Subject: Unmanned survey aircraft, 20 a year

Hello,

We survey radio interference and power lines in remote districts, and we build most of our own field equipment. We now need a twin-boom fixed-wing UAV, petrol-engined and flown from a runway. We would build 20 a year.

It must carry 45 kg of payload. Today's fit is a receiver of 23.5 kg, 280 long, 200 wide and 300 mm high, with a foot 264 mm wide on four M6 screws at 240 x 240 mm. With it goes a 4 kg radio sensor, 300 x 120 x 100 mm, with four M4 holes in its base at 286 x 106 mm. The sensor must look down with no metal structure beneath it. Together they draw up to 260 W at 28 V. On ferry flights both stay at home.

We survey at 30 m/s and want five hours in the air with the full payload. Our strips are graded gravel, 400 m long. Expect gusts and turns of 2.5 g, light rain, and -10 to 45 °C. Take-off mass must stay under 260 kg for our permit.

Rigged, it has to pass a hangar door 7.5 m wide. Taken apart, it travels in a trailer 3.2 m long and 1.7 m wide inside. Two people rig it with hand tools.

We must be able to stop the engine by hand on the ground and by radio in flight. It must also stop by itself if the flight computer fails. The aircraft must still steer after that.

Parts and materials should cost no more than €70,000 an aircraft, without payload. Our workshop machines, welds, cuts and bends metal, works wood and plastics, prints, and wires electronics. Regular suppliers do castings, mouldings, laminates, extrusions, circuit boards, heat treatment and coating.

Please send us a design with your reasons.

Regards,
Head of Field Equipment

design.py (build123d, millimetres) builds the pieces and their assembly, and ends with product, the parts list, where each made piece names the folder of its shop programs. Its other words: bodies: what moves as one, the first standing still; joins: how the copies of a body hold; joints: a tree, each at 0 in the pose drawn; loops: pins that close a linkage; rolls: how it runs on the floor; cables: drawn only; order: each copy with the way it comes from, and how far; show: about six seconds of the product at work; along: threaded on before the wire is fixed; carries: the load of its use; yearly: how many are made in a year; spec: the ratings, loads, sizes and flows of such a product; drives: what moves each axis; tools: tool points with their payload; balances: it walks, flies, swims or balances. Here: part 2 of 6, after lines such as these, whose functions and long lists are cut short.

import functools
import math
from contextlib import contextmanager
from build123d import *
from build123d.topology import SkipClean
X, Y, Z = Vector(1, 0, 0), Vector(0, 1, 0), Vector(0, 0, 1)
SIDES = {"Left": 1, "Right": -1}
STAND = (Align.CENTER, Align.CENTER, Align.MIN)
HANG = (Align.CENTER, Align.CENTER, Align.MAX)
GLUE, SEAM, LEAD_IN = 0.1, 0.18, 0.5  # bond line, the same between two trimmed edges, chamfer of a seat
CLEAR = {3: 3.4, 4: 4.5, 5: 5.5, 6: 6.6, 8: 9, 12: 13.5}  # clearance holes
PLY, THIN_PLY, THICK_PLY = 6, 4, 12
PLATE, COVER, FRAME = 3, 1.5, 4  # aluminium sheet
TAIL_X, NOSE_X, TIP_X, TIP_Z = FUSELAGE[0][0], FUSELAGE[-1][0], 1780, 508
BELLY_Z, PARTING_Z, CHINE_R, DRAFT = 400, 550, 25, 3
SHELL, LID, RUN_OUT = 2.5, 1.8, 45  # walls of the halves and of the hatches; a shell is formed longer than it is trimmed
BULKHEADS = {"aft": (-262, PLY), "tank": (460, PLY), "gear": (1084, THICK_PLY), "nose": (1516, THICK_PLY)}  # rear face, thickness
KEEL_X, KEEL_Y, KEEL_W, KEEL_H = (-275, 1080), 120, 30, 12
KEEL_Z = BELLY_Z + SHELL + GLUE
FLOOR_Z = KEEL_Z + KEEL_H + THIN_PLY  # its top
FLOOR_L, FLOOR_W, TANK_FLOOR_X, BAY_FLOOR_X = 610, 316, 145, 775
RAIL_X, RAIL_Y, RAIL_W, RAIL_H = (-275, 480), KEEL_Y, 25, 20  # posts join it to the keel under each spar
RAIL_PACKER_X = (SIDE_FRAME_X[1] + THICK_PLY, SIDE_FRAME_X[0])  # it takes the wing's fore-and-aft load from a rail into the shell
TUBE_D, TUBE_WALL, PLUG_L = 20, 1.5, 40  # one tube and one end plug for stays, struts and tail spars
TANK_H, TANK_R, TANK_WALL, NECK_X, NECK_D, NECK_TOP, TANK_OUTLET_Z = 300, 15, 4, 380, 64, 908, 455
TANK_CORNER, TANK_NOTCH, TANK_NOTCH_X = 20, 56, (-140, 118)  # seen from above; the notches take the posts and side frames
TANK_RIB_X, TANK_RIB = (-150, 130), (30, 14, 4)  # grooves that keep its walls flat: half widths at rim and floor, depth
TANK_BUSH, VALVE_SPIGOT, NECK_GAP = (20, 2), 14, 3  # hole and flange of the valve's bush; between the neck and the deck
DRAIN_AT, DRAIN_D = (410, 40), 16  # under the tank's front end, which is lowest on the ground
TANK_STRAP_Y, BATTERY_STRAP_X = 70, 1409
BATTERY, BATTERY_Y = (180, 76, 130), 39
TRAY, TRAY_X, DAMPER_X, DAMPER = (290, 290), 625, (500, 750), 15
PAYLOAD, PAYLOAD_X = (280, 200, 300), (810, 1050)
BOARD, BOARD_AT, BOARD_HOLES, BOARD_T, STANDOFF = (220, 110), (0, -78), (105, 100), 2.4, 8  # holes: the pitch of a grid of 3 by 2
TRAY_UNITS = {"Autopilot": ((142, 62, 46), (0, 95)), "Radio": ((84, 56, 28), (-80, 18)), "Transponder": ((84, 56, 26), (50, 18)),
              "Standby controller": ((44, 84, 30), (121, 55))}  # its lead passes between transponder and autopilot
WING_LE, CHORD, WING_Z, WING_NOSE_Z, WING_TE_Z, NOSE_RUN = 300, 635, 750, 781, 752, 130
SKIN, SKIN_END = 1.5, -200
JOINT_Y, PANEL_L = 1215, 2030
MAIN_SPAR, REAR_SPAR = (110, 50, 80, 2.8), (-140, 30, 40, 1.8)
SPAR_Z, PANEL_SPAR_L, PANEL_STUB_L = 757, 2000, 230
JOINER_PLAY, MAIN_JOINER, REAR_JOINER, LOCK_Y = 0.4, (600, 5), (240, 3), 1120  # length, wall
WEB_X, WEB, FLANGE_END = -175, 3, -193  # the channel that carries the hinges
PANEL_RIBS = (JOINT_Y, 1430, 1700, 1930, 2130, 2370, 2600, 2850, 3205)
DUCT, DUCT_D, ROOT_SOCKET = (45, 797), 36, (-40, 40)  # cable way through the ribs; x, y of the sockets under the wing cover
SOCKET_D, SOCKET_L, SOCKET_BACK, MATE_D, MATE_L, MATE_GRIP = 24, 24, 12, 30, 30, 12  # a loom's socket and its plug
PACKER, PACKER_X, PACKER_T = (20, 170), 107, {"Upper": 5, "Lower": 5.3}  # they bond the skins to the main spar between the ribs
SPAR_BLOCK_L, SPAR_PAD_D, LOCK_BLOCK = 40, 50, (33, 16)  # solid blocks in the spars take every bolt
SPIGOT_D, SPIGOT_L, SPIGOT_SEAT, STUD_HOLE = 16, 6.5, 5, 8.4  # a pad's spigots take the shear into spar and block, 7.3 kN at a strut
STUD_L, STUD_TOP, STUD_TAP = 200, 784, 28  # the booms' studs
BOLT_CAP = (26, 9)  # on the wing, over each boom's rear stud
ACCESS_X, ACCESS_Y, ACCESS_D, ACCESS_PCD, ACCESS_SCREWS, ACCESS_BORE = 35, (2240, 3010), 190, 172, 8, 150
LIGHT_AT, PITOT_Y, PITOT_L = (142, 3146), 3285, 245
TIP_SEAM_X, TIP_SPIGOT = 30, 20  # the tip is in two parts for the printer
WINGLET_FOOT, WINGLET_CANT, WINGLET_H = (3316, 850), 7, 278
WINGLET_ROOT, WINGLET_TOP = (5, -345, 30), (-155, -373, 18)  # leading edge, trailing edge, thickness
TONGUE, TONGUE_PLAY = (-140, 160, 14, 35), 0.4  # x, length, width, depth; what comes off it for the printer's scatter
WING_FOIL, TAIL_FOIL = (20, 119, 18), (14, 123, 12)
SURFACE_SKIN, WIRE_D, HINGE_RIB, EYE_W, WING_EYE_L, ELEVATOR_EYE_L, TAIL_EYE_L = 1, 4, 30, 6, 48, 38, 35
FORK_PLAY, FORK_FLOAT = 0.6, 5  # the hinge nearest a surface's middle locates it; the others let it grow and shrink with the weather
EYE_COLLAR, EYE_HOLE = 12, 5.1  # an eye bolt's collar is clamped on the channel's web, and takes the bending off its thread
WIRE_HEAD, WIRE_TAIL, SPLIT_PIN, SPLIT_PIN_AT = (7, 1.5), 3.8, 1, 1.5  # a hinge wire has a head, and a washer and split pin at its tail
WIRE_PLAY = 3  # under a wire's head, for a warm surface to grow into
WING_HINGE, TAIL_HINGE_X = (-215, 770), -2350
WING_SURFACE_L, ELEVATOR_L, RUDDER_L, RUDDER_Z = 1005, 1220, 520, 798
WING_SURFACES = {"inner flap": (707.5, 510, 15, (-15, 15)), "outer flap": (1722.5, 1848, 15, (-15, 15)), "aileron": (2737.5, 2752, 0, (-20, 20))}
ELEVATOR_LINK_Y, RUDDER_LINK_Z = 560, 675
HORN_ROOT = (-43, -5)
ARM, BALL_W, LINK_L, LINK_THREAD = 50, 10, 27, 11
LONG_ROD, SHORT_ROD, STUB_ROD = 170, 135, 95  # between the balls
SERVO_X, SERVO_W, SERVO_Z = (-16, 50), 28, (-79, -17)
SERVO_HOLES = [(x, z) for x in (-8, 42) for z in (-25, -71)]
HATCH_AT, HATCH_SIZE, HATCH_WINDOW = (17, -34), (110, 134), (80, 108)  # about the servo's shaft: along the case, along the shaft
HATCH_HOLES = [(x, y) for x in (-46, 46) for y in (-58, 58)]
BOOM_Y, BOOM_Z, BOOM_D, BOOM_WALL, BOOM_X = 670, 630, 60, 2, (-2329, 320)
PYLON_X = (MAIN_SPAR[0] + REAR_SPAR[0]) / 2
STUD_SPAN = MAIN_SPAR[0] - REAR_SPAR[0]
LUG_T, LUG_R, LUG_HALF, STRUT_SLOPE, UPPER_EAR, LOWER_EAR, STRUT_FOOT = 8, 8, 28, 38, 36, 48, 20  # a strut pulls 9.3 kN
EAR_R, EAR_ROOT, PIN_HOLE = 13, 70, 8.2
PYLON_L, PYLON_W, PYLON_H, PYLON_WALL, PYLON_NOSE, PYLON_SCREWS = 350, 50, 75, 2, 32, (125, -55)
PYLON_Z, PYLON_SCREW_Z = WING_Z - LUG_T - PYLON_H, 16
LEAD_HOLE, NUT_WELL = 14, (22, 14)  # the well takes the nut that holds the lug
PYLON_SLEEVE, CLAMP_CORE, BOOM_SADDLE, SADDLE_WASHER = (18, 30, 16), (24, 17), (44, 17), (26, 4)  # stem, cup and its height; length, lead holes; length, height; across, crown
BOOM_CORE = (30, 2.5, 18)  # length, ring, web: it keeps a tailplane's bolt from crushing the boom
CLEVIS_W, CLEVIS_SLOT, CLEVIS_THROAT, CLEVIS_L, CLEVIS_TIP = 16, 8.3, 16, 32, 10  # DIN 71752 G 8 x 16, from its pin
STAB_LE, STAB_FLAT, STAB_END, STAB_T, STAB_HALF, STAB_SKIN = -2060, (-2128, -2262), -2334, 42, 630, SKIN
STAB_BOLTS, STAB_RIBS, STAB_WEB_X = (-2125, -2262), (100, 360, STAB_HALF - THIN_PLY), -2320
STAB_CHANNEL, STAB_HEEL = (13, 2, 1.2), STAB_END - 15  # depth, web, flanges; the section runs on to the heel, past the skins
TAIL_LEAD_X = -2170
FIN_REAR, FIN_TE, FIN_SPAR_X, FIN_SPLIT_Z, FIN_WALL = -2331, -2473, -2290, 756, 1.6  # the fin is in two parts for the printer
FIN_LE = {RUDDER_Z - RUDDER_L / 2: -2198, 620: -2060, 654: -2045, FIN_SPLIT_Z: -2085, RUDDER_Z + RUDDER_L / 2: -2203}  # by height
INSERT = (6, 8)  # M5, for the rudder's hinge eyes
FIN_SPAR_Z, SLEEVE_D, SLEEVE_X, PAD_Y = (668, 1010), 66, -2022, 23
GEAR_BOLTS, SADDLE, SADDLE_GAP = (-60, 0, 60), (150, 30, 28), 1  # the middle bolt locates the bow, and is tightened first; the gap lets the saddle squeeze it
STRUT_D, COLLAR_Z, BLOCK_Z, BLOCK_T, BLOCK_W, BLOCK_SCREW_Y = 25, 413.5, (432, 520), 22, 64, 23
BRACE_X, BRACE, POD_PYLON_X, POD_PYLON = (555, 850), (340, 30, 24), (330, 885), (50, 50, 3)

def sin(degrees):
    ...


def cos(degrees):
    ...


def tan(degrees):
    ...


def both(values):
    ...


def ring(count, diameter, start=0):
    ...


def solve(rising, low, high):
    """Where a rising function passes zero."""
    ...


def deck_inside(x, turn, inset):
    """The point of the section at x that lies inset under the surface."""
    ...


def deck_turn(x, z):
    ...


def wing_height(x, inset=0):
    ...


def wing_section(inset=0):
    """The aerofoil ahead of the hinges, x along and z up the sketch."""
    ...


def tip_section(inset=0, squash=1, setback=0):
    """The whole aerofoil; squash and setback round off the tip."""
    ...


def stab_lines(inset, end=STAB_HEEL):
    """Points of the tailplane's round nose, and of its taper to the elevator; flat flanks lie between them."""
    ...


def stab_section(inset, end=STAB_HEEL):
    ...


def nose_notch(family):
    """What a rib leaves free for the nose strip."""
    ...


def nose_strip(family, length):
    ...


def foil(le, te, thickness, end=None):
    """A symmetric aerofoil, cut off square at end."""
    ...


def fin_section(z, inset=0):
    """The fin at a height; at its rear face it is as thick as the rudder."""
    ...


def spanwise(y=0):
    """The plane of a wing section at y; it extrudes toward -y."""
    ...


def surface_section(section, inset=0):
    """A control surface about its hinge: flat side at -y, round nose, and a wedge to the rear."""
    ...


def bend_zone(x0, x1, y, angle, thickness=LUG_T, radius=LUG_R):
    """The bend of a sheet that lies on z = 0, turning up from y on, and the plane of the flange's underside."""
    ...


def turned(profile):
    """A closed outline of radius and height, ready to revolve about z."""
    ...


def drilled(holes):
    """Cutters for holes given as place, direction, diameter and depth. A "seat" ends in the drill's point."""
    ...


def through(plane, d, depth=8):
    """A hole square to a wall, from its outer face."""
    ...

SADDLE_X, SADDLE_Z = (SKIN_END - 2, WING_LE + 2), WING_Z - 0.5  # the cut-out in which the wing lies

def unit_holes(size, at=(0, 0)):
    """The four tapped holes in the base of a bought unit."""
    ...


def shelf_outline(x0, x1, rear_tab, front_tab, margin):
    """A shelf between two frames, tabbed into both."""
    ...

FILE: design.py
def make_battery_shelf():
    rear = sum(BULKHEADS["gear"])
    with BuildPart() as shelf:
        with BuildSketch():
            add(shelf_outline(rear, BULKHEADS["nose"][0], THICK_PLY, THICK_PLY, 22))
            with Locations((rear, 0)):
                RectangleRounded(124, BLOCK_W + 4, 8, mode=Mode.SUBTRACT)
            with Locations([(BATTERY_STRAP_X, y) for y in both([BATTERY_Y + BATTERY[1] / 2 + 3])]):
                Rectangle(30, 6, mode=Mode.SUBTRACT)
        extrude(amount=PLY)
    return shelf.part


def make_floor():
    with BuildPart() as floor:
        with BuildSketch():
            RectangleRounded(FLOOR_L, FLOOR_W, 10)
            for places, d in ((DAMPER_X, CLEAR[4]), (PAYLOAD_X, CLEAR[6])):
                with Locations([(x - BAY_FLOOR_X, y) for x in places for y in both([KEEL_Y])]):
                    Circle(d / 2, mode=Mode.SUBTRACT)
            with Locations((-FLOOR_L / 2, 0)):
                SlotOverall(90, 30, mode=Mode.SUBTRACT)
            with GridLocations(170, 0, 3, 1):
                Circle(40, mode=Mode.SUBTRACT)
        extrude(amount=THIN_PLY)
    return floor.part


def tank_plan(inset):
    """The tank seen from above, about its middle."""
    with BuildSketch() as plan:
        Rectangle(FLOOR_L, FLOOR_W)
        with Locations([(x - TANK_FLOOR_X, y) for x in TANK_NOTCH_X for y in both([FLOOR_W / 2])]):
            Rectangle(TANK_NOTCH, 2 * TANK_NOTCH, mode=Mode.SUBTRACT)
        fillet(plan.vertices(), TANK_CORNER)
        if inset:
            offset(amount=-inset)
    return plan.sketch


def make_tank_floor():
    with BuildPart() as floor:
        with BuildSketch():
            add(tank_plan(0))
            with Locations((DRAIN_AT[0] - TANK_FLOOR_X, DRAIN_AT[1])):
                Circle(TANK_BUSH[0] / 2 + 5, mode=Mode.SUBTRACT)
            with GridLocations(170, 0, 3, 1):
                Circle(40, mode=Mode.SUBTRACT)
        extrude(amount=THIN_PLY)
    return floor.part


POST_X = (MAIN_SPAR[0], REAR_SPAR[0])


def keel_holes():
    sizes = [(x, 8) for x in GEAR_BOLTS + POST_X] + [(x, 6) for x in BRACE_X + PAYLOAD_X] + [(x, 4) for x in DAMPER_X]
    return [((x, 0, KEEL_H), -Z, d, KEEL_H, "tap") for x, d in sizes]


def bar(span, width, height, holes):
    """A flat bar along x on z = 0."""
    with BuildPart() as rail:
        with Locations((sum(span) / 2, 0)):
            Box(span[1] - span[0], width, height, align=STAND)
        add(drilled(holes), mode=Mode.SUBTRACT)
    return rail.part


def make_keel_rail():
    return bar(KEEL_X, KEEL_W, KEEL_H, keel_holes())


def wing_rail_holes():
    return [hole for x in POST_X for hole in (((x, 0, RAIL_H), -Z, CLEAR[8], RAIL_H), ((x, 0, RAIL_H), -Z, SPIGOT_D + 0.5, SPIGOT_L + 0.5, "seat"))]


def make_wing_rail():
    return bar(RAIL_X, RAIL_W, RAIL_H, wing_rail_holes())


RAIL_PACKER_L = RAIL_PACKER_X[1] - RAIL_PACKER_X[0] - 2 * GLUE


def rail_packer_outline():
    """The left one's section, y across and z up: square to the rail, and bevelled to the shell."""
    x, rail, low = RAIL_PACKER_X[0], RAIL_Y + RAIL_W / 2 + GLUE, WING_Z - RAIL_H
    bevel = [(round(deck_inside(x, deck_turn(x, z), SHELL + 1.5 * GLUE).Y, 1), z) for z in (low, SADDLE_Z)]
    return [(rail, low), *bevel, (rail, SADDLE_Z)]


def make_rail_packer():
    with BuildPart() as strip:
        with BuildSketch(Plane.YZ):
            Polygon(*rail_packer_outline(), align=None)
        extrude(amount=RAIL_PACKER_L / 2, both=True)
    return strip.part


def tube(length, diameter=TUBE_D, wall=TUBE_WALL):
    with BuildPart() as piece:
        with BuildSketch():
            Circle(diameter / 2)
            Circle(diameter / 2 - wall, mode=Mode.SUBTRACT)
        extrude(amount=length)
    return piece.part


PLUG_HEAD = 2
STAY_L = BULKHEADS["aft"][0] - TAIL_X - 2 * PLUG_HEAD
POST_L = WING_Z - RAIL_H - KEEL_Z - KEEL_H - 2 * PLUG_HEAD
PLUG_R = TUBE_D / 2 - TUBE_WALL - 0.05
TUBE_PLUG = [(4, PLUG_HEAD), (TUBE_D / 2, PLUG_HEAD), (TUBE_D / 2, 0), (PLUG_R, 0), (PLUG_R, 1 - PLUG_L), (PLUG_R - 1, -PLUG_L), (4, -PLUG_L)]


def make_engine_stay():
    return tube(STAY_L)


def make_wing_post():
    return tube(POST_L)


def revolved(profile, holes=()):
    with BuildPart() as piece:
        revolve(turned(profile), Axis.Z)
        if holes:
            add(drilled(holes), mode=Mode.SUBTRACT)
    return piece.part


def make_tube_plug():
    return revolved(TUBE_PLUG)  # tapped M8


def tank_body(inset):
    """The tank on z = 0, or the room inside it."""
    x, r, blend = NECK_X - TANK_FLOOR_X, NECK_D / 2 - inset, 8 + inset
    top, mouth = TANK_H - inset, NECK_TOP - FLOOR_Z - inset
    with BuildPart() as body:
        extrude(Plane.XY.offset(inset) * tank_plan(inset), amount=TANK_H - 2 * inset, dir=Z)
        fillet(body.edges().filter_by(Plane.XY), TANK_R - inset)
        rim, floor, depth = TANK_RIB
        for rib in TANK_RIB_X:
            with Locations((rib, 0, TANK_H / 2)):
                Box(2 * rim, FLOOR_W + 2, TANK_H + 2, mode=Mode.SUBTRACT)
            for along, sunk in ((-rim, inset), (-floor, inset + depth), (floor, inset + depth), (rim, inset)):
                with BuildSketch(Plane((rib + along, 0, TANK_H / 2), x_dir=Y, z_dir=X)):
                    RectangleRounded(FLOOR_W - 2 * sunk, TANK_H - 2 * sunk, TANK_R - sunk)
            loft(ruled=True)
        with BuildSketch(Plane.XZ.shift_origin((x, 0, 0))):
            with BuildLine():
                Polyline((r, top + blend), (r, mouth), (0, mouth), (0, top), (r + blend, top))
                RadiusArc((r + blend, top), (r, top + blend), blend)
            make_face()
        revolve(axis=Axis((x, 0, 0), Z))
    return body.part


TANK_HOLES = [((NECK_X - TANK_FLOOR_X, 0, NECK_TOP - FLOOR_Z), -Z, 50, 8), ((-FLOOR_L / 2, 0, TANK_OUTLET_Z - FLOOR_Z), X, TANK_BUSH[0], 8),
              ((DRAIN_AT[0] - TANK_FLOOR_X, DRAIN_AT[1], 0), Z, TANK_BUSH[0], 8)]


def make_fuel_tank():
    with BuildPart() as tank:
        add(tank_body(0))
        add(tank_body(TANK_WALL), mode=Mode.SUBTRACT)
        add(drilled(TANK_HOLES), mode=Mode.SUBTRACT)
    return tank.part


TRAY_DAMPERS = [(x - TRAY_X, y) for x in DAMPER_X for y in both([KEEL_Y])]
BOARD_POSTS = [(BOARD_AT[0] + x, BOARD_AT[1] + y) for x in both([0, BOARD_HOLES[0]]) for y in both([BOARD_HOLES[1] / 2])]
TRAY_TAPS = [((x, y, PLATE), -Z, 3, PLATE, "tap") for x, y in BOARD_POSTS]


def make_avionics_tray():
    with BuildPart() as tray:
        with BuildSketch():
            RectangleRounded(*TRAY, 12)
            with Locations(TRAY_DAMPERS + [p for size, at in TRAY_UNITS.values() for p in unit_holes(size, at)]):
                Circle(CLEAR[4] / 2, mode=Mode.SUBTRACT)
            with Locations(BOARD_AT):
                RectangleRounded(BOARD[0] - 34, BOARD[1] - 26, 10, mode=Mode.SUBTRACT)
        extrude(amount=PLATE)
        add(drilled(TRAY_TAPS), mode=Mode.SUBTRACT)
    return tray.part


def make_power_board():
    with BuildPart() as board:
        with BuildSketch():
            Rectangle(*BOARD)
            with GridLocations(*BOARD_HOLES, 3, 2):
                Circle(1.6, mode=Mode.SUBTRACT)
        extrude(amount=BOARD_T)
    return board.part


# ---------------------------------------------------------------- wing; the upper skin shared by the outer panels lies where the left one does

def surface_hinges(length, link):
    """Hinges along a surface: one at each end, and one beside the horn. link: its pushrod's plane, the servo at lower values."""
    return [HINGE_RIB / 2 - length / 2, link - BALL_W / 2 - PLATE - HINGE_RIB / 2, length / 2 - HINGE_RIB / 2]


def wing_hinges(name):
    middle, link, *_ = WING_SURFACES[name]
    return [middle + y for y in surface_hinges(WING_SURFACE_L, link - middle)]


WING_SHAFT_Z = WING_Z + SERVO_W / 2
WING_SHAFT_X = WING_HINGE[0] + math.sqrt(LONG_ROD ** 2 - (WING_HINGE[1] - WING_SHAFT_Z) ** 2)
HARD_POINTS = [(spar[0], y) for spar in (MAIN_SPAR, REAR_SPAR) for y in both([RAIL_Y, BOOM_Y])]
TAIL_SOCKETS = [(PYLON_X, y) for y in both([BOOM_Y])]


def wing_spot(x, y):
    """The tangent plane on the upper skin."""
    return Plane((x, y, wing_height(x)), x_dir=Y, z_dir=(wing_height(x - 1) - wing_height(x + 1), 0, 2))


ROOT_SPOTS = [wing_spot(ROOT_SOCKET[0], y) for y in both([ROOT_SOCKET[1]])]


def make_bolt_cap():
    across, high = BOLT_CAP
    with BuildPart() as cap:
        with BuildSketch(Plane.XZ):
            Ellipse(across / 2, high)
            Rectangle(across, across, align=Align.MIN, mode=Mode.INTERSECT)
        revolve(axis=Axis.Z)
    return cap.part


def hatch_window():
    with BuildSketch() as window:
        Rectangle(*HATCH_WINDOW)
        fillet(window.vertices(), 8)
        with Locations(HATCH_HOLES):
            Circle(CLEAR[4] / 2)
    return window.sketch


def lower_skin_cuts(which):
    """Openings in the flat underside of the centre section or of an outer panel."""
    side = SIDES.get(which, 1)
    links = [WING_SURFACES[name][1] + HATCH_AT[1] for name in (["inner flap"] if which == "Centre" else ["outer flap", "aileron"])]
    with BuildSketch() as cuts:
        with Locations([(WING_SHAFT_X + HATCH_AT[0], y) for y in (both(links) if which == "Centre" else [side * y for y in links])]):
            add(hatch_window())
        if which == "Centre":
            for places, d in ((HARD_POINTS, SPAR_PAD_D + 2), (TAIL_SOCKETS, SOCKET_D + 0.5), ([(MAIN_SPAR[0], y) for y in both([LOCK_Y])], 20)):
                with Locations(places):
                    Circle(d / 2)
        else:
            with Locations([(ACCESS_X, side * y) for y in ACCESS_Y]):
                Circle(ACCESS_BORE / 2)
                with PolarLocations(ACCESS_PCD / 2, ACCESS_SCREWS):
                    Circle(CLEAR[4] / 2)
            with Locations((LIGHT_AT[0], side * LIGHT_AT[1])):
                Circle(5)
    return cuts.sketch


def skin_span(which):
    return {"Centre": (-JOINT_Y, JOINT_Y), "Left": (JOINT_Y, JOINT_Y + PANEL_L), "Right": (-JOINT_Y - PANEL_L, -JOINT_Y)}[which]


def wing_skin(which, upper):
    y0, y1 = skin_span(which)
    with BuildPart() as skin:
        with BuildSketch(spanwise(y1 - GLUE)):
            add(wing_section())
            add(wing_section(SKIN), mode=Mode.SUBTRACT)
            with Locations((SKIN_END, WING_NOSE_Z + (SEAM if upper else -SEAM) / 2)):
                Rectangle(CHORD, 100, align=(Align.MIN, Align.MIN if upper else Align.MAX), mode=Mode.INTERSECT)
        extrude(amount=y1 - y0 - 2 * GLUE)
        if not upper:
            extrude(Plane.XY.offset(WING_Z - 1) * lower_skin_cuts(which), amount=SKIN + 2, mode=Mode.SUBTRACT)
        elif which == "Centre":
            add(drilled(UPPER_SKIN_HOLES), mode=Mode.SUBTRACT)
    return skin.part


UPPER_SKIN_HOLES = [((x, y, wing_height(x) + 2), -Z, 20, 10) for x, y in HARD_POINTS if abs(y) == RAIL_Y] + [through(spot, SOCKET_D + 0.5) for spot in ROOT_SPOTS]


def make_centre_upper_skin():
    return wing_skin("Centre", True)


def make_centre_lower_skin():
    return wing_skin("Centre", False)


def make_panel_upper_skin():
    return wing_skin("Left", True)


def make_left_lower_skin():
    return wing_skin("Left", False)


def make_right_lower_skin():
    return wing_skin("Right", False)


def wing_rib(duct):
    with BuildPart() as rib:
        with BuildSketch():
            add(wing_section(SKIN + GLUE))
            add(nose_notch("Wing"), mode=Mode.SUBTRACT)
            with Locations((WEB_X, 0)):
                Rectangle(CHORD, 2000, align=(Align.MIN, Align.CENTER), mode=Mode.INTERSECT)
            for x, width, height, _ in (MAIN_SPAR, REAR_SPAR):
                with Locations((x, SPAR_Z + height / 2)):
                    Rectangle(width + 2 * GLUE, height + 2 * GLUE, mode=Mode.SUBTRACT)
            with Locations(DUCT):
                Circle(duct / 2, mode=Mode.SUBTRACT)
            with Locations((-48, 786)):
                SlotOverall(110, 40, mode=Mode.SUBTRACT)
            with Locations((205, 790)):
                SlotOverall(90, 46, mode=Mode.SUBTRACT)
        extrude(amount=THIN_PLY)
    return rib.part


def make_wing_rib():
    return wing_rib(DUCT_D)


def make_socket_rib():
    """It closes the centre section, and locates the socket for the panel's loom."""
    return wing_rib(SOCKET_D + 2 * GLUE)


NOSE_STRIPS = {"Centre": ("Wing", 2 * JOINT_Y), "Panel": ("Wing", PANEL_RIBS[-1] + THIN_PLY - JOINT_Y), "Tailplane": ("Tail", 2 * STAB_HALF)}


def make_centre_nose_strip():
    return nose_strip(*NOSE_STRIPS["Centre"])


def make_panel_nose_strip():
    return nose_strip(*NOSE_STRIPS["Panel"])


def make_tailplane_nose_strip():
    return nose_strip(*NOSE_STRIPS["Tailplane"])


def packer(which):
    with BuildPart() as strip:
        Box(*PACKER, PACKER_T[which], align=STAND)
    return strip.part


def make_upper_packer():
    return packer("Upper")


def make_lower_packer():
    return packer("Lower")


def box_tube(width, height, wall, span, holes=()):
    """A rectangular tube along y, its underside on z = 0."""
    with BuildPart() as piece:
        with BuildSketch(spanwise(span[1])):
            with Locations((0, height / 2)):
                Rectangle(width, height)
                Rectangle(width - 2 * wall, height - 2 * wall, mode=Mode.SUBTRACT)
        extrude(amount=span[1] - span[0])
        if holes:
            add(drilled(holes), mode=Mode.SUBTRACT)
    return piece.part


def spar_holes(spar):
    """The wing bolts pass right through; the studs and the panels' lock screws enter from below."""
    holes = [((0, y, 0), Z, CLEAR[8], spar[2]) for y in both([RAIL_Y])] + [((0, y, 0), Z, SPIGOT_D, spar[3] + 1) for y in both([RAIL_Y, BOOM_Y])]
    return holes + [((0, y, 0), Z, CLEAR[8], spar[3] + 1) for y in both([LOCK_Y]) if spar is MAIN_SPAR]


def joiner(spar, length, wall):
    """Width, height, wall and span of the tube that slides in a spar."""
    return spar[1] - 2 * spar[3] - JOINER_PLAY, spar[2] - 2 * spar[3] - JOINER_PLAY, wall, (-length / 2, length / 2)


LOCK_HOLE = [((0, LOCK_Y - JOINT_Y, 0), Z, CLEAR[8], MAIN_JOINER[1] + 1)]


def make_centre_spar():
    return box_tube(*MAIN_SPAR[1:], (-JOINT_Y, JOINT_Y), spar_holes(MAIN_SPAR))


def make_centre_rear_spar():
    return box_tube(*REAR_SPAR[1:], (-JOINT_Y, JOINT_Y), spar_holes(REAR_SPAR))


def make_panel_spar():
    return box_tube(*MAIN_SPAR[1:], (0, PANEL_SPAR_L))


def make_panel_sleeve():
    return box_tube(*REAR_SPAR[1:], (0, PANEL_STUB_L))


def make_main_joiner():
    return box_tube(*joiner(MAIN_SPAR, *MAIN_JOINER), LOCK_HOLE)


def make_rear_joiner():
    return box_tube(*joiner(REAR_SPAR, *REAR_JOINER))


def joiner_tip(spar, length, wall):
    """It leads a joiner into its spar. The joiner's end lies on z = 0."""
    width, height, *_ = joiner(spar, length, wall)
    with BuildPart() as tip:
        loft([Plane.XY.offset(z) * Face.make_rect(width - less, height - less) for z, less in ((0, 0.4), (12, 8))])
        Box(width - 2 * wall - 3 * GLUE, height - 2 * wall - 3 * GLUE, 10, align=HANG)
        Box(width - 2 * wall - 5, height - 2 * wall - 5, 30, mode=Mode.SUBTRACT)
    return tip.part


def make_main_joiner_tip():
    return joiner_tip(MAIN_SPAR, *MAIN_JOINER)


def make_rear_joiner_tip():
    return joiner_tip(REAR_SPAR, *REAR_JOINER)


def block_size(spar):
    """Width and height of the bar that is bonded into a spar."""
    return math.floor(spar[1] - 2 * spar[3]), math.floor(spar[2] - 2 * spar[3])


def block_hole(height, tapped):
    return [((0, 0, 0), Z, 8, min(STUD_TAP, height), "tap") if tapped else ((0, 0, 0), Z, CLEAR[8], height)]


def block_seats(height):
    """A block goes in dry on a rod with a depth stop, which screws into its end; the pad's spigot pins it, and the adhesive is injected."""
    return [((0, 0, 0), Z, SPIGOT_D, SPIGOT_SEAT, "seat"), ((0, SPAR_BLOCK_L / 2, height / 2), -Y, 5, 10, "tap")]


def spar_block(width, height, tapped, pinned=True):
    with BuildPart() as block:
        Box(width, SPAR_BLOCK_L, height, align=STAND)
        chamfer(block.edges().filter_by(Plane.XZ), 0.4)
        add(drilled(block_hole(height, tapped) + block_seats(height) * pinned), mode=Mode.SUBTRACT)
    return block.part


def make_main_root_block():
    return spar_block(*block_size(MAIN_SPAR), False)


def make_rear_root_block():
    return spar_block(*block_size(REAR_SPAR), False)


def make_main_boom_block():
    return spar_block(*block_size(MAIN_SPAR), True)


def make_rear_boom_block():
    return spar_block(*block_size(REAR_SPAR), True)


def make_lock_block():
    return spar_block(*LOCK_BLOCK, True, False)


PAD_T, SPIGOT_R = SPAR_Z - WING_Z, SPIGOT_D / 2 - 0.05
PAD_SPIGOT = [(STUD_HOLE / 2, SPIGOT_L), (SPIGOT_R - LEAD_IN, SPIGOT_L), (SPIGOT_R, SPIGOT_L - LEAD_IN), (SPIGOT_R, 0), (SPAR_PAD_D / 2, 0)]
SPAR_PAD = [(r, PAD_T + z) for r, z in PAD_SPIGOT] + [(r, -z) for r, z in PAD_SPIGOT[::-1]]


def make_spar_pad():
    return revolved(SPAR_PAD)


def channel_outline():
    low, web = WING_Z + SKIN + GLUE, WEB_X - WEB
    high = {x: round(wing_height(x, SKIN + GLUE), 1) for x in (WEB_X, web, FLANGE_END)}
    return [(WEB_X, low), (WEB_X, high[WEB_X]), (FLANGE_END, high[FLANGE_END]), (FLANGE_END, high[FLANGE_END] - 2), (web, high[web] - 2),
            (web, low + 2), (FLANGE_END, low + 2), (FLANGE_END, low)]


def channel_holes(which):
    places = both(wing_hinges("inner flap")) if which == "Centre" else [SIDES[which] * y for y in wing_hinges("outer flap") + wing_hinges("aileron")]
    return [((WEB_X, y, WING_HINGE[1]), -X, EYE_HOLE, WEB) for y in places]


def hinge_channel(which):
    y0, y1 = skin_span(which)
    with BuildPart() as channel:
        with BuildSketch(spanwise(y1)):
            Polygon(*channel_outline(), align=None)
        extrude(amount=y1 - y0)
        add(drilled(channel_holes(which)), mode=Mode.SUBTRACT)
    return channel.part


def make_centre_hinge_spar():
    return hinge_channel("Centre")


def make_left_hinge_spar():
    return hinge_channel("Left")


def make_right_hinge_spar():
    return hinge_channel("Right")


HATCH_TAPS = [((x, y, FRAME), -Z, 4, FRAME, "tap") for x, y in HATCH_HOLES]
ACCESS_TAPS = [((x, y, FRAME), -Z, 4, FRAME, "tap") for x, y in ring(ACCESS_SCREWS, ACCESS_PCD)]
HATCH_SERVO_HOLES = [(x - HATCH_AT[0], z - HATCH_AT[1]) for x, z in SERVO_HOLES]


def make_servo_hatch():
    with BuildPart() as lid:
        with BuildSketch():
            RectangleRounded(*HATCH_SIZE, 8)
            with Locations(HATCH_HOLES + HATCH_SERVO_HOLES):
                Circle(CLEAR[4] / 2, mode=Mode.SUBTRACT)
            with Locations((-HATCH_AT[0], -HATCH_AT[1] - BALL_W / 2 - PLATE / 2)):
                SlotOverall(44, 7, mode=Mode.SUBTRACT)
        extrude(amount=COVER)
    return lid.part


def make_hatch_frame():
    with BuildPart() as frame:
        with BuildSketch():
            RectangleRounded(*HATCH_SIZE, 8)
            RectangleRounded(*HATCH_WINDOW, 8, mode=Mode.SUBTRACT)
        extrude(amount=FRAME)
        add(drilled(HATCH_TAPS), mode=Mode.SUBTRACT)
    return frame.part


def access_panel(antenna):
    with BuildPart() as lid:
        with BuildSketch():
            Circle(ACCESS_D / 2)
            with PolarLocations(ACCESS_PCD / 2, ACCESS_SCREWS):
                Circle(CLEAR[4] / 2, mode=Mode.SUBTRACT)
            if antenna:
                Circle(5, mode=Mode.SUBTRACT)
        extrude(amount=COVER)
    return lid.part


def make_access_panel():
    return access_panel(False)


def make_antenna_panel():
    return access_panel(True)


def make_access_ring():
    with BuildPart() as frame:
        with BuildSketch():
            Circle(ACCESS_D / 2)
            Circle(ACCESS_BORE / 2, mode=Mode.SUBTRACT)
        extrude(amount=FRAME)
        add(drilled(ACCESS_TAPS), mode=Mode.SUBTRACT)
    return frame.part


def winglet_plane(side=1):
    return Plane((0, side * WINGLET_FOOT[0], WINGLET_FOOT[1]), x_dir=X, z_dir=(0, side * sin(WINGLET_CANT), cos(WINGLET_CANT)))


@functools.cache
def wing_tip():
    """The left tip in one piece: a rounded cap, a spigot, and the foot of the winglet."""
    root, wall, spigot_x = JOINT_Y + PANEL_L, SKIN + GLUE + 2, WEB_X + 11  # the spigot starts clear of the last hinge eye
    x, length, width, depth = TONGUE
    with BuildPart() as tip:
        loft([spanwise(root + y) * tip_section(0, squash, setback) for y, squash, setback in
              ((0, 1, 0), (20, 0.99, 0), (40, 0.92, 0.005), (56, 0.72, 0.02), (66, 0.44, 0.04), (70, 0.16, 0.065))])
        with BuildSketch(spanwise(root)):
            add(tip_section(SKIN + 2 * GLUE))
            with Locations((spigot_x, 0)):
                Rectangle(CHORD, 2000, align=(Align.MIN, Align.CENTER), mode=Mode.INTERSECT)
        extrude(amount=TIP_SPIGOT)
        loft([winglet_plane() * Pos(0, y, z) * foil(*row) for y, z, row in
              ((-26, -99, (40, -332, 12)), (-12, -82, (70, -335, 34)), (-3, -48, (52, -339, 35)), (0, 0, WINGLET_ROOT))])
        with BuildPart(mode=Mode.SUBTRACT):
            loft([spanwise(root + y) * tip_section(wall, squash, setback) for y, squash, setback in
                  ((-TIP_SPIGOT - 1, 1, 0), (0, 0.99, 0), (20, 0.98, 0), (40, 0.88, 0.008), (54, 0.68, 0.022), (62, 0.42, 0.042))])
            split(bisect_by=Plane.YZ.offset(spigot_x + 3))
        with BuildSketch(winglet_plane()):
            with Locations((x, 0)):
                SlotOverall(length + 2 * GLUE, width + 2 * GLUE)
        extrude(amount=-depth - 1, mode=Mode.SUBTRACT)
        add(drilled([((WING_HINGE[0], root, WING_HINGE[1]), Y, WIRE_HEAD[0] + 1, 100)]), mode=Mode.SUBTRACT)  # the aileron's hinge wire is drawn out here
    return tip.part


def tip_part(side, front):
    with BuildPart() as part:
        add(wing_tip())
        split(bisect_by=Plane.YZ.offset(TIP_SEAM_X), keep=Keep.TOP if front else Keep.BOTTOM)
        if side < 0:
            mirror(about=Plane.XZ, mode=Mode.REPLACE)
        if side < 0 and front:
            with Locations(Plane((WING_LE, -PITOT_Y, WING_NOSE_Z), z_dir=X)):
                with Locations((0, 0, -2)):
                    Cylinder(7, 40, align=HANG)
                Cylinder(4.1, 45, align=HANG, mode=Mode.SUBTRACT)
    return part.part


def make_left_tip_nose():
    return tip_part(1, True)


def make_right_tip_nose():
    return tip_part(-1, True)


def make_left_tip_tail():
    return tip_part(1, False)


def make_right_tip_tail():
    return tip_part(-1, False)


def make_winglet():
    x, length, width, depth = TONGUE
    with BuildPart() as blade:
        loft([foil(*WINGLET_ROOT), Pos(0, 0, WINGLET_H) * foil(*WINGLET_TOP)])
        loft([Pos(0, 0, z) * foil(le - 8, te + 50, t - 4) for z, (le, te, t) in ((3, WINGLET_ROOT), (WINGLET_H - 3, WINGLET_TOP))], mode=Mode.SUBTRACT)
        with BuildSketch():
            with Locations((x, 0)):
                SlotOverall(length - TONGUE_PLAY, width - TONGUE_PLAY)
        extrude(amount=-depth)
        with BuildSketch(Plane.XY.offset(4)):
            with Locations((x, 0)):
                SlotOverall(length - 6, width - 6)
        extrude(amount=-depth - 4, mode=Mode.SUBTRACT)
    return blade.part


# ---------------------------------------------------------------- control surfaces: hinge along z, chord toward -x, horn toward -y

HINGE_SLOT, FLOAT_SLOT, HINGE_SLOT_ANGLE = 8, 12, 55
# section, length, hinges and the horn's middle along the span, for the surface whose servo lies toward -z
SURFACES = {name: (WING_FOIL, WING_SURFACE_L, surface_hinges(WING_SURFACE_L, link - middle), link - middle - BALL_W / 2 - PLATE / 2)
            for name, (middle, link, *_) in WING_SURFACES.items()}
SURFACES["elevator"] = (TAIL_FOIL, ELEVATOR_L, sorted([0, *surface_hinges(ELEVATOR_L, ELEVATOR_LINK_Y)]), ELEVATOR_LINK_Y - BALL_W / 2 - PLATE / 2)
SURFACES["rudder"] = (TAIL_FOIL, RUDDER_L, surface_hinges(RUDDER_L, RUDDER_Z - RUDDER_LINK_Z), RUDDER_Z - RUDDER_LINK_Z - BALL_W / 2 - PLATE / 2)


def hinge_slots(hinges):
    """Place and width of each slot in a surface's nose."""
    return [(z, FLOAT_SLOT if k else HINGE_SLOT) for k, z in enumerate(sorted(hinges, key=abs))]


def surface_skin(name, side):
    """One sheet bent round the nose; side 1 is for the left."""
    section, length, hinges, horn = SURFACES[name]
    radius, chord, wedge = section
    with BuildSketch() as whole:
        with BuildLine():
            r = radius - SURFACE_SKIN / 2
            top = Vector(-r * sin(wedge), r * cos(wedge))
            Line((-chord, -r), (0, -r))
            ThreePointArc((0, -r), (r, 0), top)
            Line(top, top - Vector(cos(wedge), sin(wedge)) * chord)
        trace(line_width=SURFACE_SKIN)
    with BuildSketch() as slotted:
        add(whole.sketch)
        Polygon((0, 0), (30, -30 * tan(HINGE_SLOT_ANGLE)), (30, 30 * tan(HINGE_SLOT_ANGLE)), align=None, mode=Mode.SUBTRACT)
    ends = sorted(both([length / 2]) + [edge - side * z for z, width in hinge_slots(hinges) for edge in both([width / 2])])
    with SkipClean(), BuildPart() as skin:
        for k, (z0, z1) in enumerate(zip(ends, ends[1:])):
            extrude(Plane.XY.offset(z0) * (slotted if k % 2 else whole).sketch, amount=z1 - z0, dir=Z, clean=False)
        with BuildSketch(spanwise(-radius)):
            with Locations((sum(HORN_ROOT) / 2, -side * horn)):
                Rectangle(HORN_ROOT[1] - HORN_ROOT[0] + 2 * GLUE, PLATE + 2 * GLUE)
        extrude(amount=2, both=True, mode=Mode.SUBTRACT, clean=False)
    return skin.part


def make_left_inner_flap():
    return surface_skin("inner flap", 1)


def make_right_inner_flap():
    return surface_skin("inner flap", -1)


def make_left_outer_flap():
    return surface_skin("outer flap", 1)


def make_right_outer_flap():
    return surface_skin("outer flap", -1)


def make_left_aileron():
    return surface_skin("aileron", 1)


def make_right_aileron():
    return surface_skin("aileron", -1)


def make_elevator():
    return surface_skin("elevator", 1)


def make_left_rudder():
    return surface_skin("rudder", 1)


def make_right_rudder():
    return surface_skin("rudder", -1)


def hinge_rib(section, play):
    """A hollow rib with a fork for the hinge eye."""
    with BuildPart() as rib:
        extrude(surface_section(section, SURFACE_SKIN + 1.5 * GLUE), amount=HINGE_RIB / 2, both=True)
        with BuildSketch():
            add(surface_section(section, SURFACE_SKIN + GLUE + 1.6))
            split(bisect_by=Plane.YZ.offset(-11), keep=Keep.BOTTOM)
        extrude(amount=HINGE_RIB / 2 - 1.6, both=True, mode=Mode.SUBTRACT)
        with Locations((-8, 0)):
            Box(40, 50, EYE_W + play, align=(Align.MIN, Align.CENTER, Align.CENTER), mode=Mode.SUBTRACT)
        with Locations(Plane.YZ.offset(-10)):
            Cylinder(2.5, 6, mode=Mode.SUBTRACT)  # lets the powder out
        Cylinder(WIRE_D / 2 + GLUE, HINGE_RIB, mode=Mode.SUBTRACT)
    return rib.part


def make_wing_hinge_rib():
    return hinge_rib(WING_FOIL, FORK_PLAY)


def make_wing_floating_rib():
    return hinge_rib(WING_FOIL, FORK_FLOAT)


def make_tail_hinge_rib():
    return hinge_rib(TAIL_FOIL, FORK_PLAY)


def make_tail_floating_rib():
    return hinge_rib(TAIL_FOIL, FORK_FLOAT)


def horn(section):
    radius, _, wedge = section
    rear, front = HORN_ROOT
    with BuildPart() as plate:
        with BuildSketch():
            with BuildLine():
                Polyline((rear, -radius - 2), (rear, -radius), (front, -radius), (front, -radius - 2))
                CenterArc((0, -ARM), 7, 0, 360)
            make_hull()
            roof = [(x, (radius - SURFACE_SKIN - GLUE) / cos(wedge) + x * tan(wedge)) for x in (front, rear)]
            Polygon((rear, -radius), (front, -radius), *roof, align=None)
            with Locations((0, -ARM)):
                Circle(2.55, mode=Mode.SUBTRACT)
        extrude(amount=PLATE)
    return plate.part


def make_wing_horn():
    return horn(WING_FOIL)


def make_tail_horn():
    return horn(TAIL_FOIL)


def hinge_wire(length):
    """For a surface of this length; its head lies toward -z."""
    with BuildPart() as wire:
        with Locations((0, 0, -length / 2 - WIRE_PLAY)):
            Cylinder(WIRE_D / 2, WIRE_PLAY + length + WIRE_TAIL, align=STAND)
            Cylinder(WIRE_HEAD[0] / 2, WIRE_HEAD[1], align=HANG)
        with Locations(Plane((0, 0, length / 2 + SPLIT_PIN_AT), z_dir=X)):
            Cylinder(SPLIT_PIN / 2, 2 * WIRE_D, mode=Mode.SUBTRACT)
    return wire.part


def make_wing_hinge_wire():
    return hinge_wire(WING_SURFACE_L)


def make_elevator_hinge_wire():
    return hinge_wire(ELEVATOR_L)


def make_rudder_hinge_wire():
    return hinge_wire(RUDDER_L)


# ---------------------------------------------------------------- booms, pylons and struts

def boom_holes():
    """The boom lies along x about its own axis."""
    r = BOOM_D / 2
    holes = [((spar[0], 0, r), -Z, STUD_HOLE, BOOM_D) for spar in (MAIN_SPAR, REAR_SPAR)]
    holes += [((x, r, 0), -Y, CLEAR[8], BOOM_D) for x in STAB_BOLTS] + [((TAIL_LEAD_X, r, 0), -Y, LEAD_HOLE, BOOM_D)]
    return holes + [((PYLON_X, 0, r), -Z, LEAD_HOLE + 6, 8), ((TAIL_LEAD_X, 0, r), -Z, LEAD_HOLE, 8)]


def make_boom():
    with BuildPart() as boom:
        with BuildSketch(Plane.YZ.offset(BOOM_X[0])):
            Circle(BOOM_D / 2)
            Circle(BOOM_D / 2 - BOOM_WALL, mode=Mode.SUBTRACT)
        extrude(amount=BOOM_X[1] - BOOM_X[0])
        add(drilled(boom_holes()), mode=Mode.SUBTRACT)
    return boom.part


def make_boom_cap():
    r, plug = BOOM_D / 2, BOOM_D / 2 - BOOM_WALL - GLUE
    with BuildPart() as cap:
        with BuildSketch(Plane.XZ):
            with BuildLine():
                Polyline((0, r - 4), (0, r))
                RadiusArc((0, r), (r, 0), r)
                Polyline((r, 0), (plug, 0), (plug, -14), (plug - 1, -15), (r - 4, -15), (r - 4, 0))
                RadiusArc((r - 4, 0), (0, r - 4), 4 - r)
            make_face()
        revolve(axis=Axis.Z)
    return cap.part


def make_boom_core():
    """Along x, with its bolt along z; the tail's leads pass beside the web."""
    length, wall, web = BOOM_CORE
    r = BOOM_D / 2 - BOOM_WALL - 1.5 * GLUE
    with BuildPart() as core:
        with BuildSketch(Plane.YZ):
            Circle(r)
            Circle(r - wall, mode=Mode.SUBTRACT)
            Rectangle(web, 2 * (r - wall))
        extrude(amount=length / 2, both=True)
        Cylinder(CLEAR[8] / 2, BOOM_D, mode=Mode.SUBTRACT)
    return core.part


CLAMP_CORE_R = BOOM_D / 2 - BOOM_WALL - GLUE
CLAMP_CORE_HOLES = [((0, CLAMP_CORE_R, CLAMP_CORE[0] / 2), -Y, STUD_HOLE, BOOM_D)] + [((x, 0, CLAMP_CORE[0]), -Z, CLAMP_CORE[1], CLAMP_CORE[0]) for x in both([CLAMP_CORE[1]])]


def make_clamp_core():
    """Along z, with its stud along y. A two-pronged tool clocks it by the holes for the tail's leads, and the stud pins it while the adhesive sets."""
    r, length = CLAMP_CORE_R, CLAMP_CORE[0]
    return revolved([(0, length), (r - 1, length), (r, length - 1), (r, 1), (r - 1, 0), (0, 0)], CLAMP_CORE_HOLES)

SLEEVE_H = PYLON_H - 2 * PYLON_WALL - 0.05  # a sleeve is faced to the bore of its pylon as measured
SLEEVE_NECK, SLEEVE_WELL = SLEEVE_H - PYLON_SLEEVE[2], SLEEVE_H + PYLON_WALL - NUT_WELL[1]
SLEEVE_OUTSIDE = [(PYLON_SLEEVE[0] / 2, 0), (PYLON_SLEEVE[0] / 2, SLEEVE_NECK - 6), (PYLON_SLEEVE[1] / 2, SLEEVE_NECK), (PYLON_SLEEVE[1] / 2, SLEEVE_H)]


def make_pylon_sleeve():
    return revolved([*SLEEVE_OUTSIDE, (NUT_WELL[0] / 2, SLEEVE_H), (NUT_WELL[0] / 2, SLEEVE_WELL), (CLEAR[8] / 2, SLEEVE_WELL), (CLEAR[8] / 2, 0)])


def pylon_holes():
    """The pylon lies along x about its middle."""
    holes = [hole for x in both([STUD_SPAN / 2]) for hole in (((x, 0, PYLON_H), -Z, NUT_WELL[0], 4), ((x, 0, 0), Z, STUD_HOLE, 4))]
    holes += [((0, 0, PYLON_H), -Z, MATE_D + 4, 4), ((0, 0, 0), Z, LEAD_HOLE, 4)]
    return holes + [((x, PYLON_W / 2, PYLON_SCREW_Z), -Y, CLEAR[4], PYLON_W) for x in PYLON_SCREWS]


def make_pylon():
    with BuildPart() as pylon:
        with BuildSketch(Plane.YZ):
            with Locations((0, PYLON_H / 2)):
                Rectangle(PYLON_W, PYLON_H)
                Rectangle(PYLON_W - 2 * PYLON_WALL, PYLON_H - 2 * PYLON_WALL, mode=Mode.SUBTRACT)
        extrude(amount=PYLON_L / 2, both=True)
        add(drilled(pylon_holes()), mode=Mode.SUBTRACT)
    return pylon.part


def make_pylon_end():
    """A fairing with a plug that holds the stud's sleeve."""
    end, width, height = PYLON_L / 2, PYLON_W - 2 * PYLON_WALL - 0.3, PYLON_H - 2 * PYLON_WALL - 0.3
    inner = abs(PYLON_SCREWS[1]) - 10
    rear, front = (STUD_SPAN / 2 + x for x in both([PYLON_SLEEVE[1] / 2 + 4]))
    with BuildPart() as fairing:
        with BuildSketch():
            with Locations((end, 0)):
                Ellipse(PYLON_NOSE, PYLON_W / 2)
            split(bisect_by=Plane.YZ.offset(end))
        extrude(amount=PYLON_H)
        split(bisect_by=Plane((end, 0, PYLON_H), z_dir=(0.4, 0, 1)), keep=Keep.BOTTOM)  # clears the flap
        with Locations(((end + inner) / 2, 0, PYLON_H / 2)):
            Box(end - inner, width, height)
        with BuildSketch(Plane.XY.offset(-1)):
            with Locations((rear, 0)):
                RectangleRounded(rear - inner + 5, width - 24, 4, align=(Align.MAX, Align.CENTER))
            with Locations((front, 0)):
                RectangleRounded(end - front - 3, width - 8, 4, align=(Align.MIN, Align.CENTER))
        extrude(amount=PYLON_H + 2, mode=Mode.SUBTRACT)
        with BuildSketch(Plane.XZ.shift_origin((STUD_SPAN / 2, 0, PYLON_WALL))):
            Polygon((0, 0), *[(r + 0.2, z) for r, z in SLEEVE_OUTSIDE], (0, SLEEVE_H), align=None)
        revolve(axis=Axis((STUD_SPAN / 2, 0, 0), Z), mode=Mode.SUBTRACT)
        with Locations((inner, 0, 2 * PYLON_SCREW_Z)):
            Box(rear - inner, PYLON_W, PYLON_H, align=(Align.MIN, Align.CENTER, Align.MIN), mode=Mode.SUBTRACT)
        with Locations([Plane((abs(x), 0, PYLON_SCREW_Z), z_dir=Y) for x in PYLON_SCREWS]):
            Cylinder(1.65, PYLON_W, mode=Mode.SUBTRACT)
    return fairing.part


BOOM_SADDLE_HOLE = [((0, PYLON_Z - BOOM_Z, -BOOM_SADDLE[0] / 2), -Y, STUD_HOLE, BOOM_SADDLE[1])]


def boom_saddle_outline():
    with BuildSketch() as outline:
        with Locations((0, PYLON_Z - BOOM_Z)):
            Rectangle(PYLON_W, BOOM_SADDLE[1], align=(Align.CENTER, Align.MAX))
        Circle(BOOM_D / 2 + 0.03, mode=Mode.SUBTRACT)
    return outline.sketch


def make_boom_saddle():
    """The boom's axis is z, and the pylon lies toward +y."""
    with BuildPart() as saddle:
        extrude(boom_saddle_outline(), amount=BOOM_SADDLE[0], dir=-Z)
        add(drilled(BOOM_SADDLE_HOLE), mode=Mode.SUBTRACT)
    return saddle.part


# The ears of the tie under the belly and of the lug under the wing lie in one plane, and the struts' forks straddle them.
UPPER_BEND = Vector(0, BOOM_Y - LUG_HALF - (LUG_R + LUG_T) * sin(STRUT_SLOPE), WING_Z - (LUG_R + LUG_T) * (1 - cos(STRUT_SLOPE)))
TIE_HALF = UPPER_BEND.Y - (UPPER_BEND.Z - BELLY_Z - LUG_R * (1 - cos(STRUT_SLOPE))) / tan(STRUT_SLOPE) - LUG_R * sin(STRUT_SLOPE)
LOWER_BEND = Vector(0, TIE_HALF + LUG_R * sin(STRUT_SLOPE), BELLY_Z + LUG_R * (1 - cos(STRUT_SLOPE)))
STRUT_RUN = (UPPER_BEND - LOWER_BEND).length - UPPER_EAR - LOWER_EAR
JAM_NUT, CLEVIS_STUD = 4, 30  # a half turn of a fork sets a strut's length by 0.6
STRUT_L = math.hypot(STRUT_RUN, STUD_SPAN / 2 - STRUT_FOOT) - 2 * (CLEVIS_L + JAM_NUT + PLUG_HEAD)
TIE_EARS, TIE_X, TIE_WAIST = (PYLON_X - STRUT_FOOT, PYLON_X + STRUT_FOOT), 76, 40
TIE_END = (PYLON_X - EAR_ROOT / 2, PYLON_X + EAR_ROOT / 2)


def ear(holes, reach):
    """A flange that narrows from the end of its bend to the pins."""
    middle, half = (holes[0] + holes[-1]) / 2, (holes[-1] - holes[0]) / 2
    lean = solve(lambda a: EAR_R + reach * sin(a) - (EAR_ROOT / 2 - half) * cos(a), 0, 60)
    with BuildSketch() as outline:
        with Locations((middle, reach)):
            SlotCenterToCenter(2 * half, 2 * EAR_R) if half else Circle(EAR_R)
        flank = [(EAR_ROOT / 2, 0), (half + EAR_R * cos(lean), reach + EAR_R * sin(lean))]
        Polygon(*[(middle + x, y) for x, y in flank], *[(middle - x, y) for x, y in flank[::-1]], align=None)
        with Locations([(x, reach) for x in holes]):
            Circle(PIN_HOLE / 2, mode=Mode.SUBTRACT)
    return outline.sketch


def tie_base():
    with BuildSketch() as outline:
        front, back = ([(end, TIE_HALF), (end, TIE_HALF - 12), (way * TIE_X, KEEL_Y + 16), (way * TIE_X, KEEL_Y - 16), (way * TIE_WAIST, KEEL_Y - 45)]
                       for end, way in zip(TIE_END[::-1], (1, -1)))
        Polygon(*[(x, -y) for x, y in front], *front[::-1], *back, *[(x, -y) for x, y in back[::-1]], align=None)
        with Locations([(x, y) for x in GEAR_BOLTS for y in both([KEEL_Y])]):
            Circle(CLEAR[8] / 2, mode=Mode.SUBTRACT)
    return outline.sketch


def make_strut_tie():
    with BuildPart() as tie:
        zone, flange = bend_zone(*TIE_END, TIE_HALF, STRUT_SLOPE)
        add(zone)
        extrude(flange * ear(TIE_EARS, LOWER_EAR), amount=LUG_T, dir=flange.z_dir)
        mirror(about=Plane.XZ)
        extrude(tie_base(), amount=LUG_T, dir=Z)
    return tie.part


def lug_base():
    with BuildSketch() as outline:
        with Locations((0, -PYLON_W / 2)):
            Rectangle(STUD_SPAN + EAR_ROOT, LUG_HALF + PYLON_W / 2, align=(Align.CENTER, Align.MIN))
        with Locations((0, LUG_HALF)):
            RectangleRounded(STUD_SPAN - EAR_ROOT, 2 * LUG_HALF - PYLON_W, 2, mode=Mode.SUBTRACT)
        Circle(SOCKET_D / 2 + 2, mode=Mode.SUBTRACT)
    return outline.sketch


LUG_HOLES = [((x, 0, 0), Z, SPIGOT_D, LUG_T, "ream") for x in both([STUD_SPAN / 2])]


def make_strut_lug():
    with BuildPart() as lug:
        extrude(lug_base(), amount=LUG_T, dir=Z)
        for x in both([STUD_SPAN / 2]):
            zone, flange = bend_zone(x - EAR_ROOT / 2, x + EAR_ROOT / 2, LUG_HALF, STRUT_SLOPE)
            add(zone)
            extrude(flange * ear([x], UPPER_EAR), amount=LUG_T, dir=flange.z_dir)
        add(drilled(LUG_HOLES), mode=Mode.SUBTRACT)
    return lug.part


def make_wing_strut():
    return tube(STRUT_L)


# ---------------------------------------------------------------- tail; the tailplane about its chord plane, the fins about their booms

STAB_SHAFT = Vector(0, ELEVATOR_LINK_Y, BOOM_Z - STAB_T / 2 + SERVO_W / 2)
STAB_SHAFT += X * (TAIL_HINGE_X + math.sqrt(SHORT_ROD ** 2 - (BOOM_Z - STAB_SHAFT.Z) ** 2))
STAB_HATCH = (STAB_SHAFT.X + HATCH_AT[0], STAB_SHAFT.Y + HATCH_AT[1])
STAB_SPAR_L = 2 * (STAB_HALF - PLUG_HEAD)


def stab_cuts():
    with BuildSketch() as cuts:
        with Locations(STAB_HATCH):
            add(hatch_window())
    return cuts.sketch


def stab_skin(upper):
    with BuildPart() as skin:
        with BuildSketch(spanwise()):
            add(stab_section(0))
            add(stab_section(STAB_SKIN), mode=Mode.SUBTRACT)
            with Locations((STAB_END, (SEAM if upper else -SEAM) / 2)):
                Rectangle(400, 50, align=(Align.MIN, Align.MIN if upper else Align.MAX), mode=Mode.INTERSECT)
        extrude(amount=STAB_HALF - GLUE, both=True)
        if not upper:
            extrude(Plane.XY.offset(-STAB_T) * stab_cuts(), amount=STAB_T, mode=Mode.SUBTRACT)
    return skin.part


def make_tailplane_upper_skin():
    return stab_skin(True)


def make_tailplane_lower_skin():
    return stab_skin(False)


def make_tailplane_rib():
    with BuildPart() as rib:
        with BuildSketch():
            add(stab_section(STAB_SKIN + GLUE, STAB_WEB_X))
            add(nose_notch("Tail"), mode=Mode.SUBTRACT)
            with Locations([(x, 0) for x in STAB_BOLTS]):
                Circle(TUBE_D / 2 + GLUE, mode=Mode.SUBTRACT)
            with Locations((sum(STAB_BOLTS) / 2, 0)):
                SlotOverall(90, 24, mode=Mode.SUBTRACT)
        extrude(amount=THIN_PLY)
    return rib.part


def make_tailplane_spar():
    return tube(STAB_SPAR_L)


def stab_channel_holes():
    return [((0, y, 0), -X, EYE_HOLE, STAB_CHANNEL[1]) for y in SURFACES["elevator"][2]]


def stab_channel_outline():
    """Its flanges lie on both skins, and close the tailplane's box."""
    depth, web, flange = STAB_CHANNEL
    high = {x: round(stab_lines(STAB_SKIN + GLUE, STAB_WEB_X + x)[1][-1].Y, 2) for x in (0, -web, -depth)}
    upper = [(0, high[0]), (-depth, high[-depth]), (-depth, high[-depth] - flange), (-web, high[-web] - flange)]
    return upper + [(x, -z) for x, z in upper[::-1]]


def make_tailplane_hinge_spar():
    with BuildPart() as channel:
        with BuildSketch(spanwise()):
            Polygon(*stab_channel_outline(), align=None)
        extrude(amount=STAB_HALF, both=True)
        add(drilled(stab_channel_holes()), mode=Mode.SUBTRACT)
    return channel.part


RUDDER_SHAFT = Vector(0, -PAD_Y - SERVO_W / 2, RUDDER_LINK_Z)
RUDDER_SHAFT += X * (TAIL_HINGE_X + math.sqrt(SHORT_ROD ** 2 - RUDDER_SHAFT.Y ** 2))
RUDDER_PADS = [(RUDDER_SHAFT.X + x, RUDDER_SHAFT.Z - z) for x, z in SERVO_HOLES]
RUDDER_EYES = [RUDDER_Z - z for z in SURFACES["rudder"][2]]
RUDDER_LEAD = (RUDDER_SHAFT.X + SERVO_X[1] + 30, RUDDER_SHAFT.Z - sum(SERVO_Z) / 2)
FIN_BOTTOM, FIN_TOP, FIN_BOSS_Y, PAD_OUT = min(FIN_LE), max(FIN_LE), 36, 21


def insert_holes(root):
    return [((FIN_REAR, 0, z), X, INSERT[0], 18) for z in RUDDER_EYES if (z < FIN_SPLIT_Z) == root]


def eye_bosses(root):
    return [Solid.make_cylinder(6, 26, Plane(at, z_dir=way)) for at, way, *_ in insert_holes(root)]


@functools.cache
def fin_root():
    """The left one: the fin's foot, a sleeve for the boom, and a stub for the tailplane."""
    heights = [z for z in sorted(FIN_LE) if z <= FIN_SPLIT_Z]
    axis, stub = Plane((FIN_REAR, 0, BOOM_Z), z_dir=X), BOOM_Y - STAB_HALF
    with BuildPart() as root:
        loft([fin_section(z) for z in heights], ruled=True)
        with BuildSketch(spanwise(-8)):
            with Locations((0, BOOM_Z)):
                add(stab_section(0, FIN_REAR))
        extrude(amount=stub - 8)
        for low, high in ((FIN_BOTTOM + 2, BOOM_Z - 20), (BOOM_Z + 26, FIN_SPLIT_Z - 3)):
            loft([fin_section(z, FIN_WALL + 0.6) for z in (low, high)], mode=Mode.SUBTRACT)
        with Locations(axis):
            Cylinder(SLEEVE_D / 2, SLEEVE_X - FIN_REAR, align=STAND)
        add(eye_bosses(True))
        with Locations((FIN_SPAR_X, 0, BOOM_Z)):
            Cylinder(TUBE_D / 2 + 2.2, FIN_SPLIT_Z - BOOM_Z, align=STAND)
        with BuildSketch(spanwise(PAD_OUT)):
            with Locations(RUDDER_PADS):
                Circle(6)
        extrude(amount=PAD_OUT + PAD_Y)
        with BuildSketch(spanwise(FIN_BOSS_Y)):
            with Locations([(x, BOOM_Z) for x in STAB_BOLTS]):
                Circle(11)
        extrude(amount=FIN_BOSS_Y)
        with Locations(axis.offset(BOOM_X[0] - FIN_REAR)):
            Cylinder(BOOM_D / 2 + GLUE, 400, align=STAND, mode=Mode.SUBTRACT)
        with Locations((FIN_SPAR_X, 0, FIN_SPAR_Z[0])):
            Cylinder(TUBE_D / 2 + GLUE, 200, align=STAND, mode=Mode.SUBTRACT)
        holes = [((x, FIN_BOSS_Y, BOOM_Z), -Y, CLEAR[8], 80) for x in STAB_BOLTS] + [((x, PAD_OUT, z), -Y, CLEAR[4], 50) for x, z in RUDDER_PADS]
        holes += [((TAIL_LEAD_X, 0, BOOM_Z), -Y, LEAD_HOLE, 50), ((TAIL_LEAD_X, 0, BOOM_Z - 40), Z, LEAD_HOLE, 80), ((RUDDER_LEAD[0], 0, RUDDER_LEAD[1]), -Y, 10, 30)]
        add(drilled(holes + insert_holes(True)), mode=Mode.SUBTRACT)
    return root.part


def make_left_fin_root():
    return fin_root()


def make_right_fin_root():
    with BuildPart() as root:
        mirror(fin_root(), about=Plane.XZ)
    return root.part
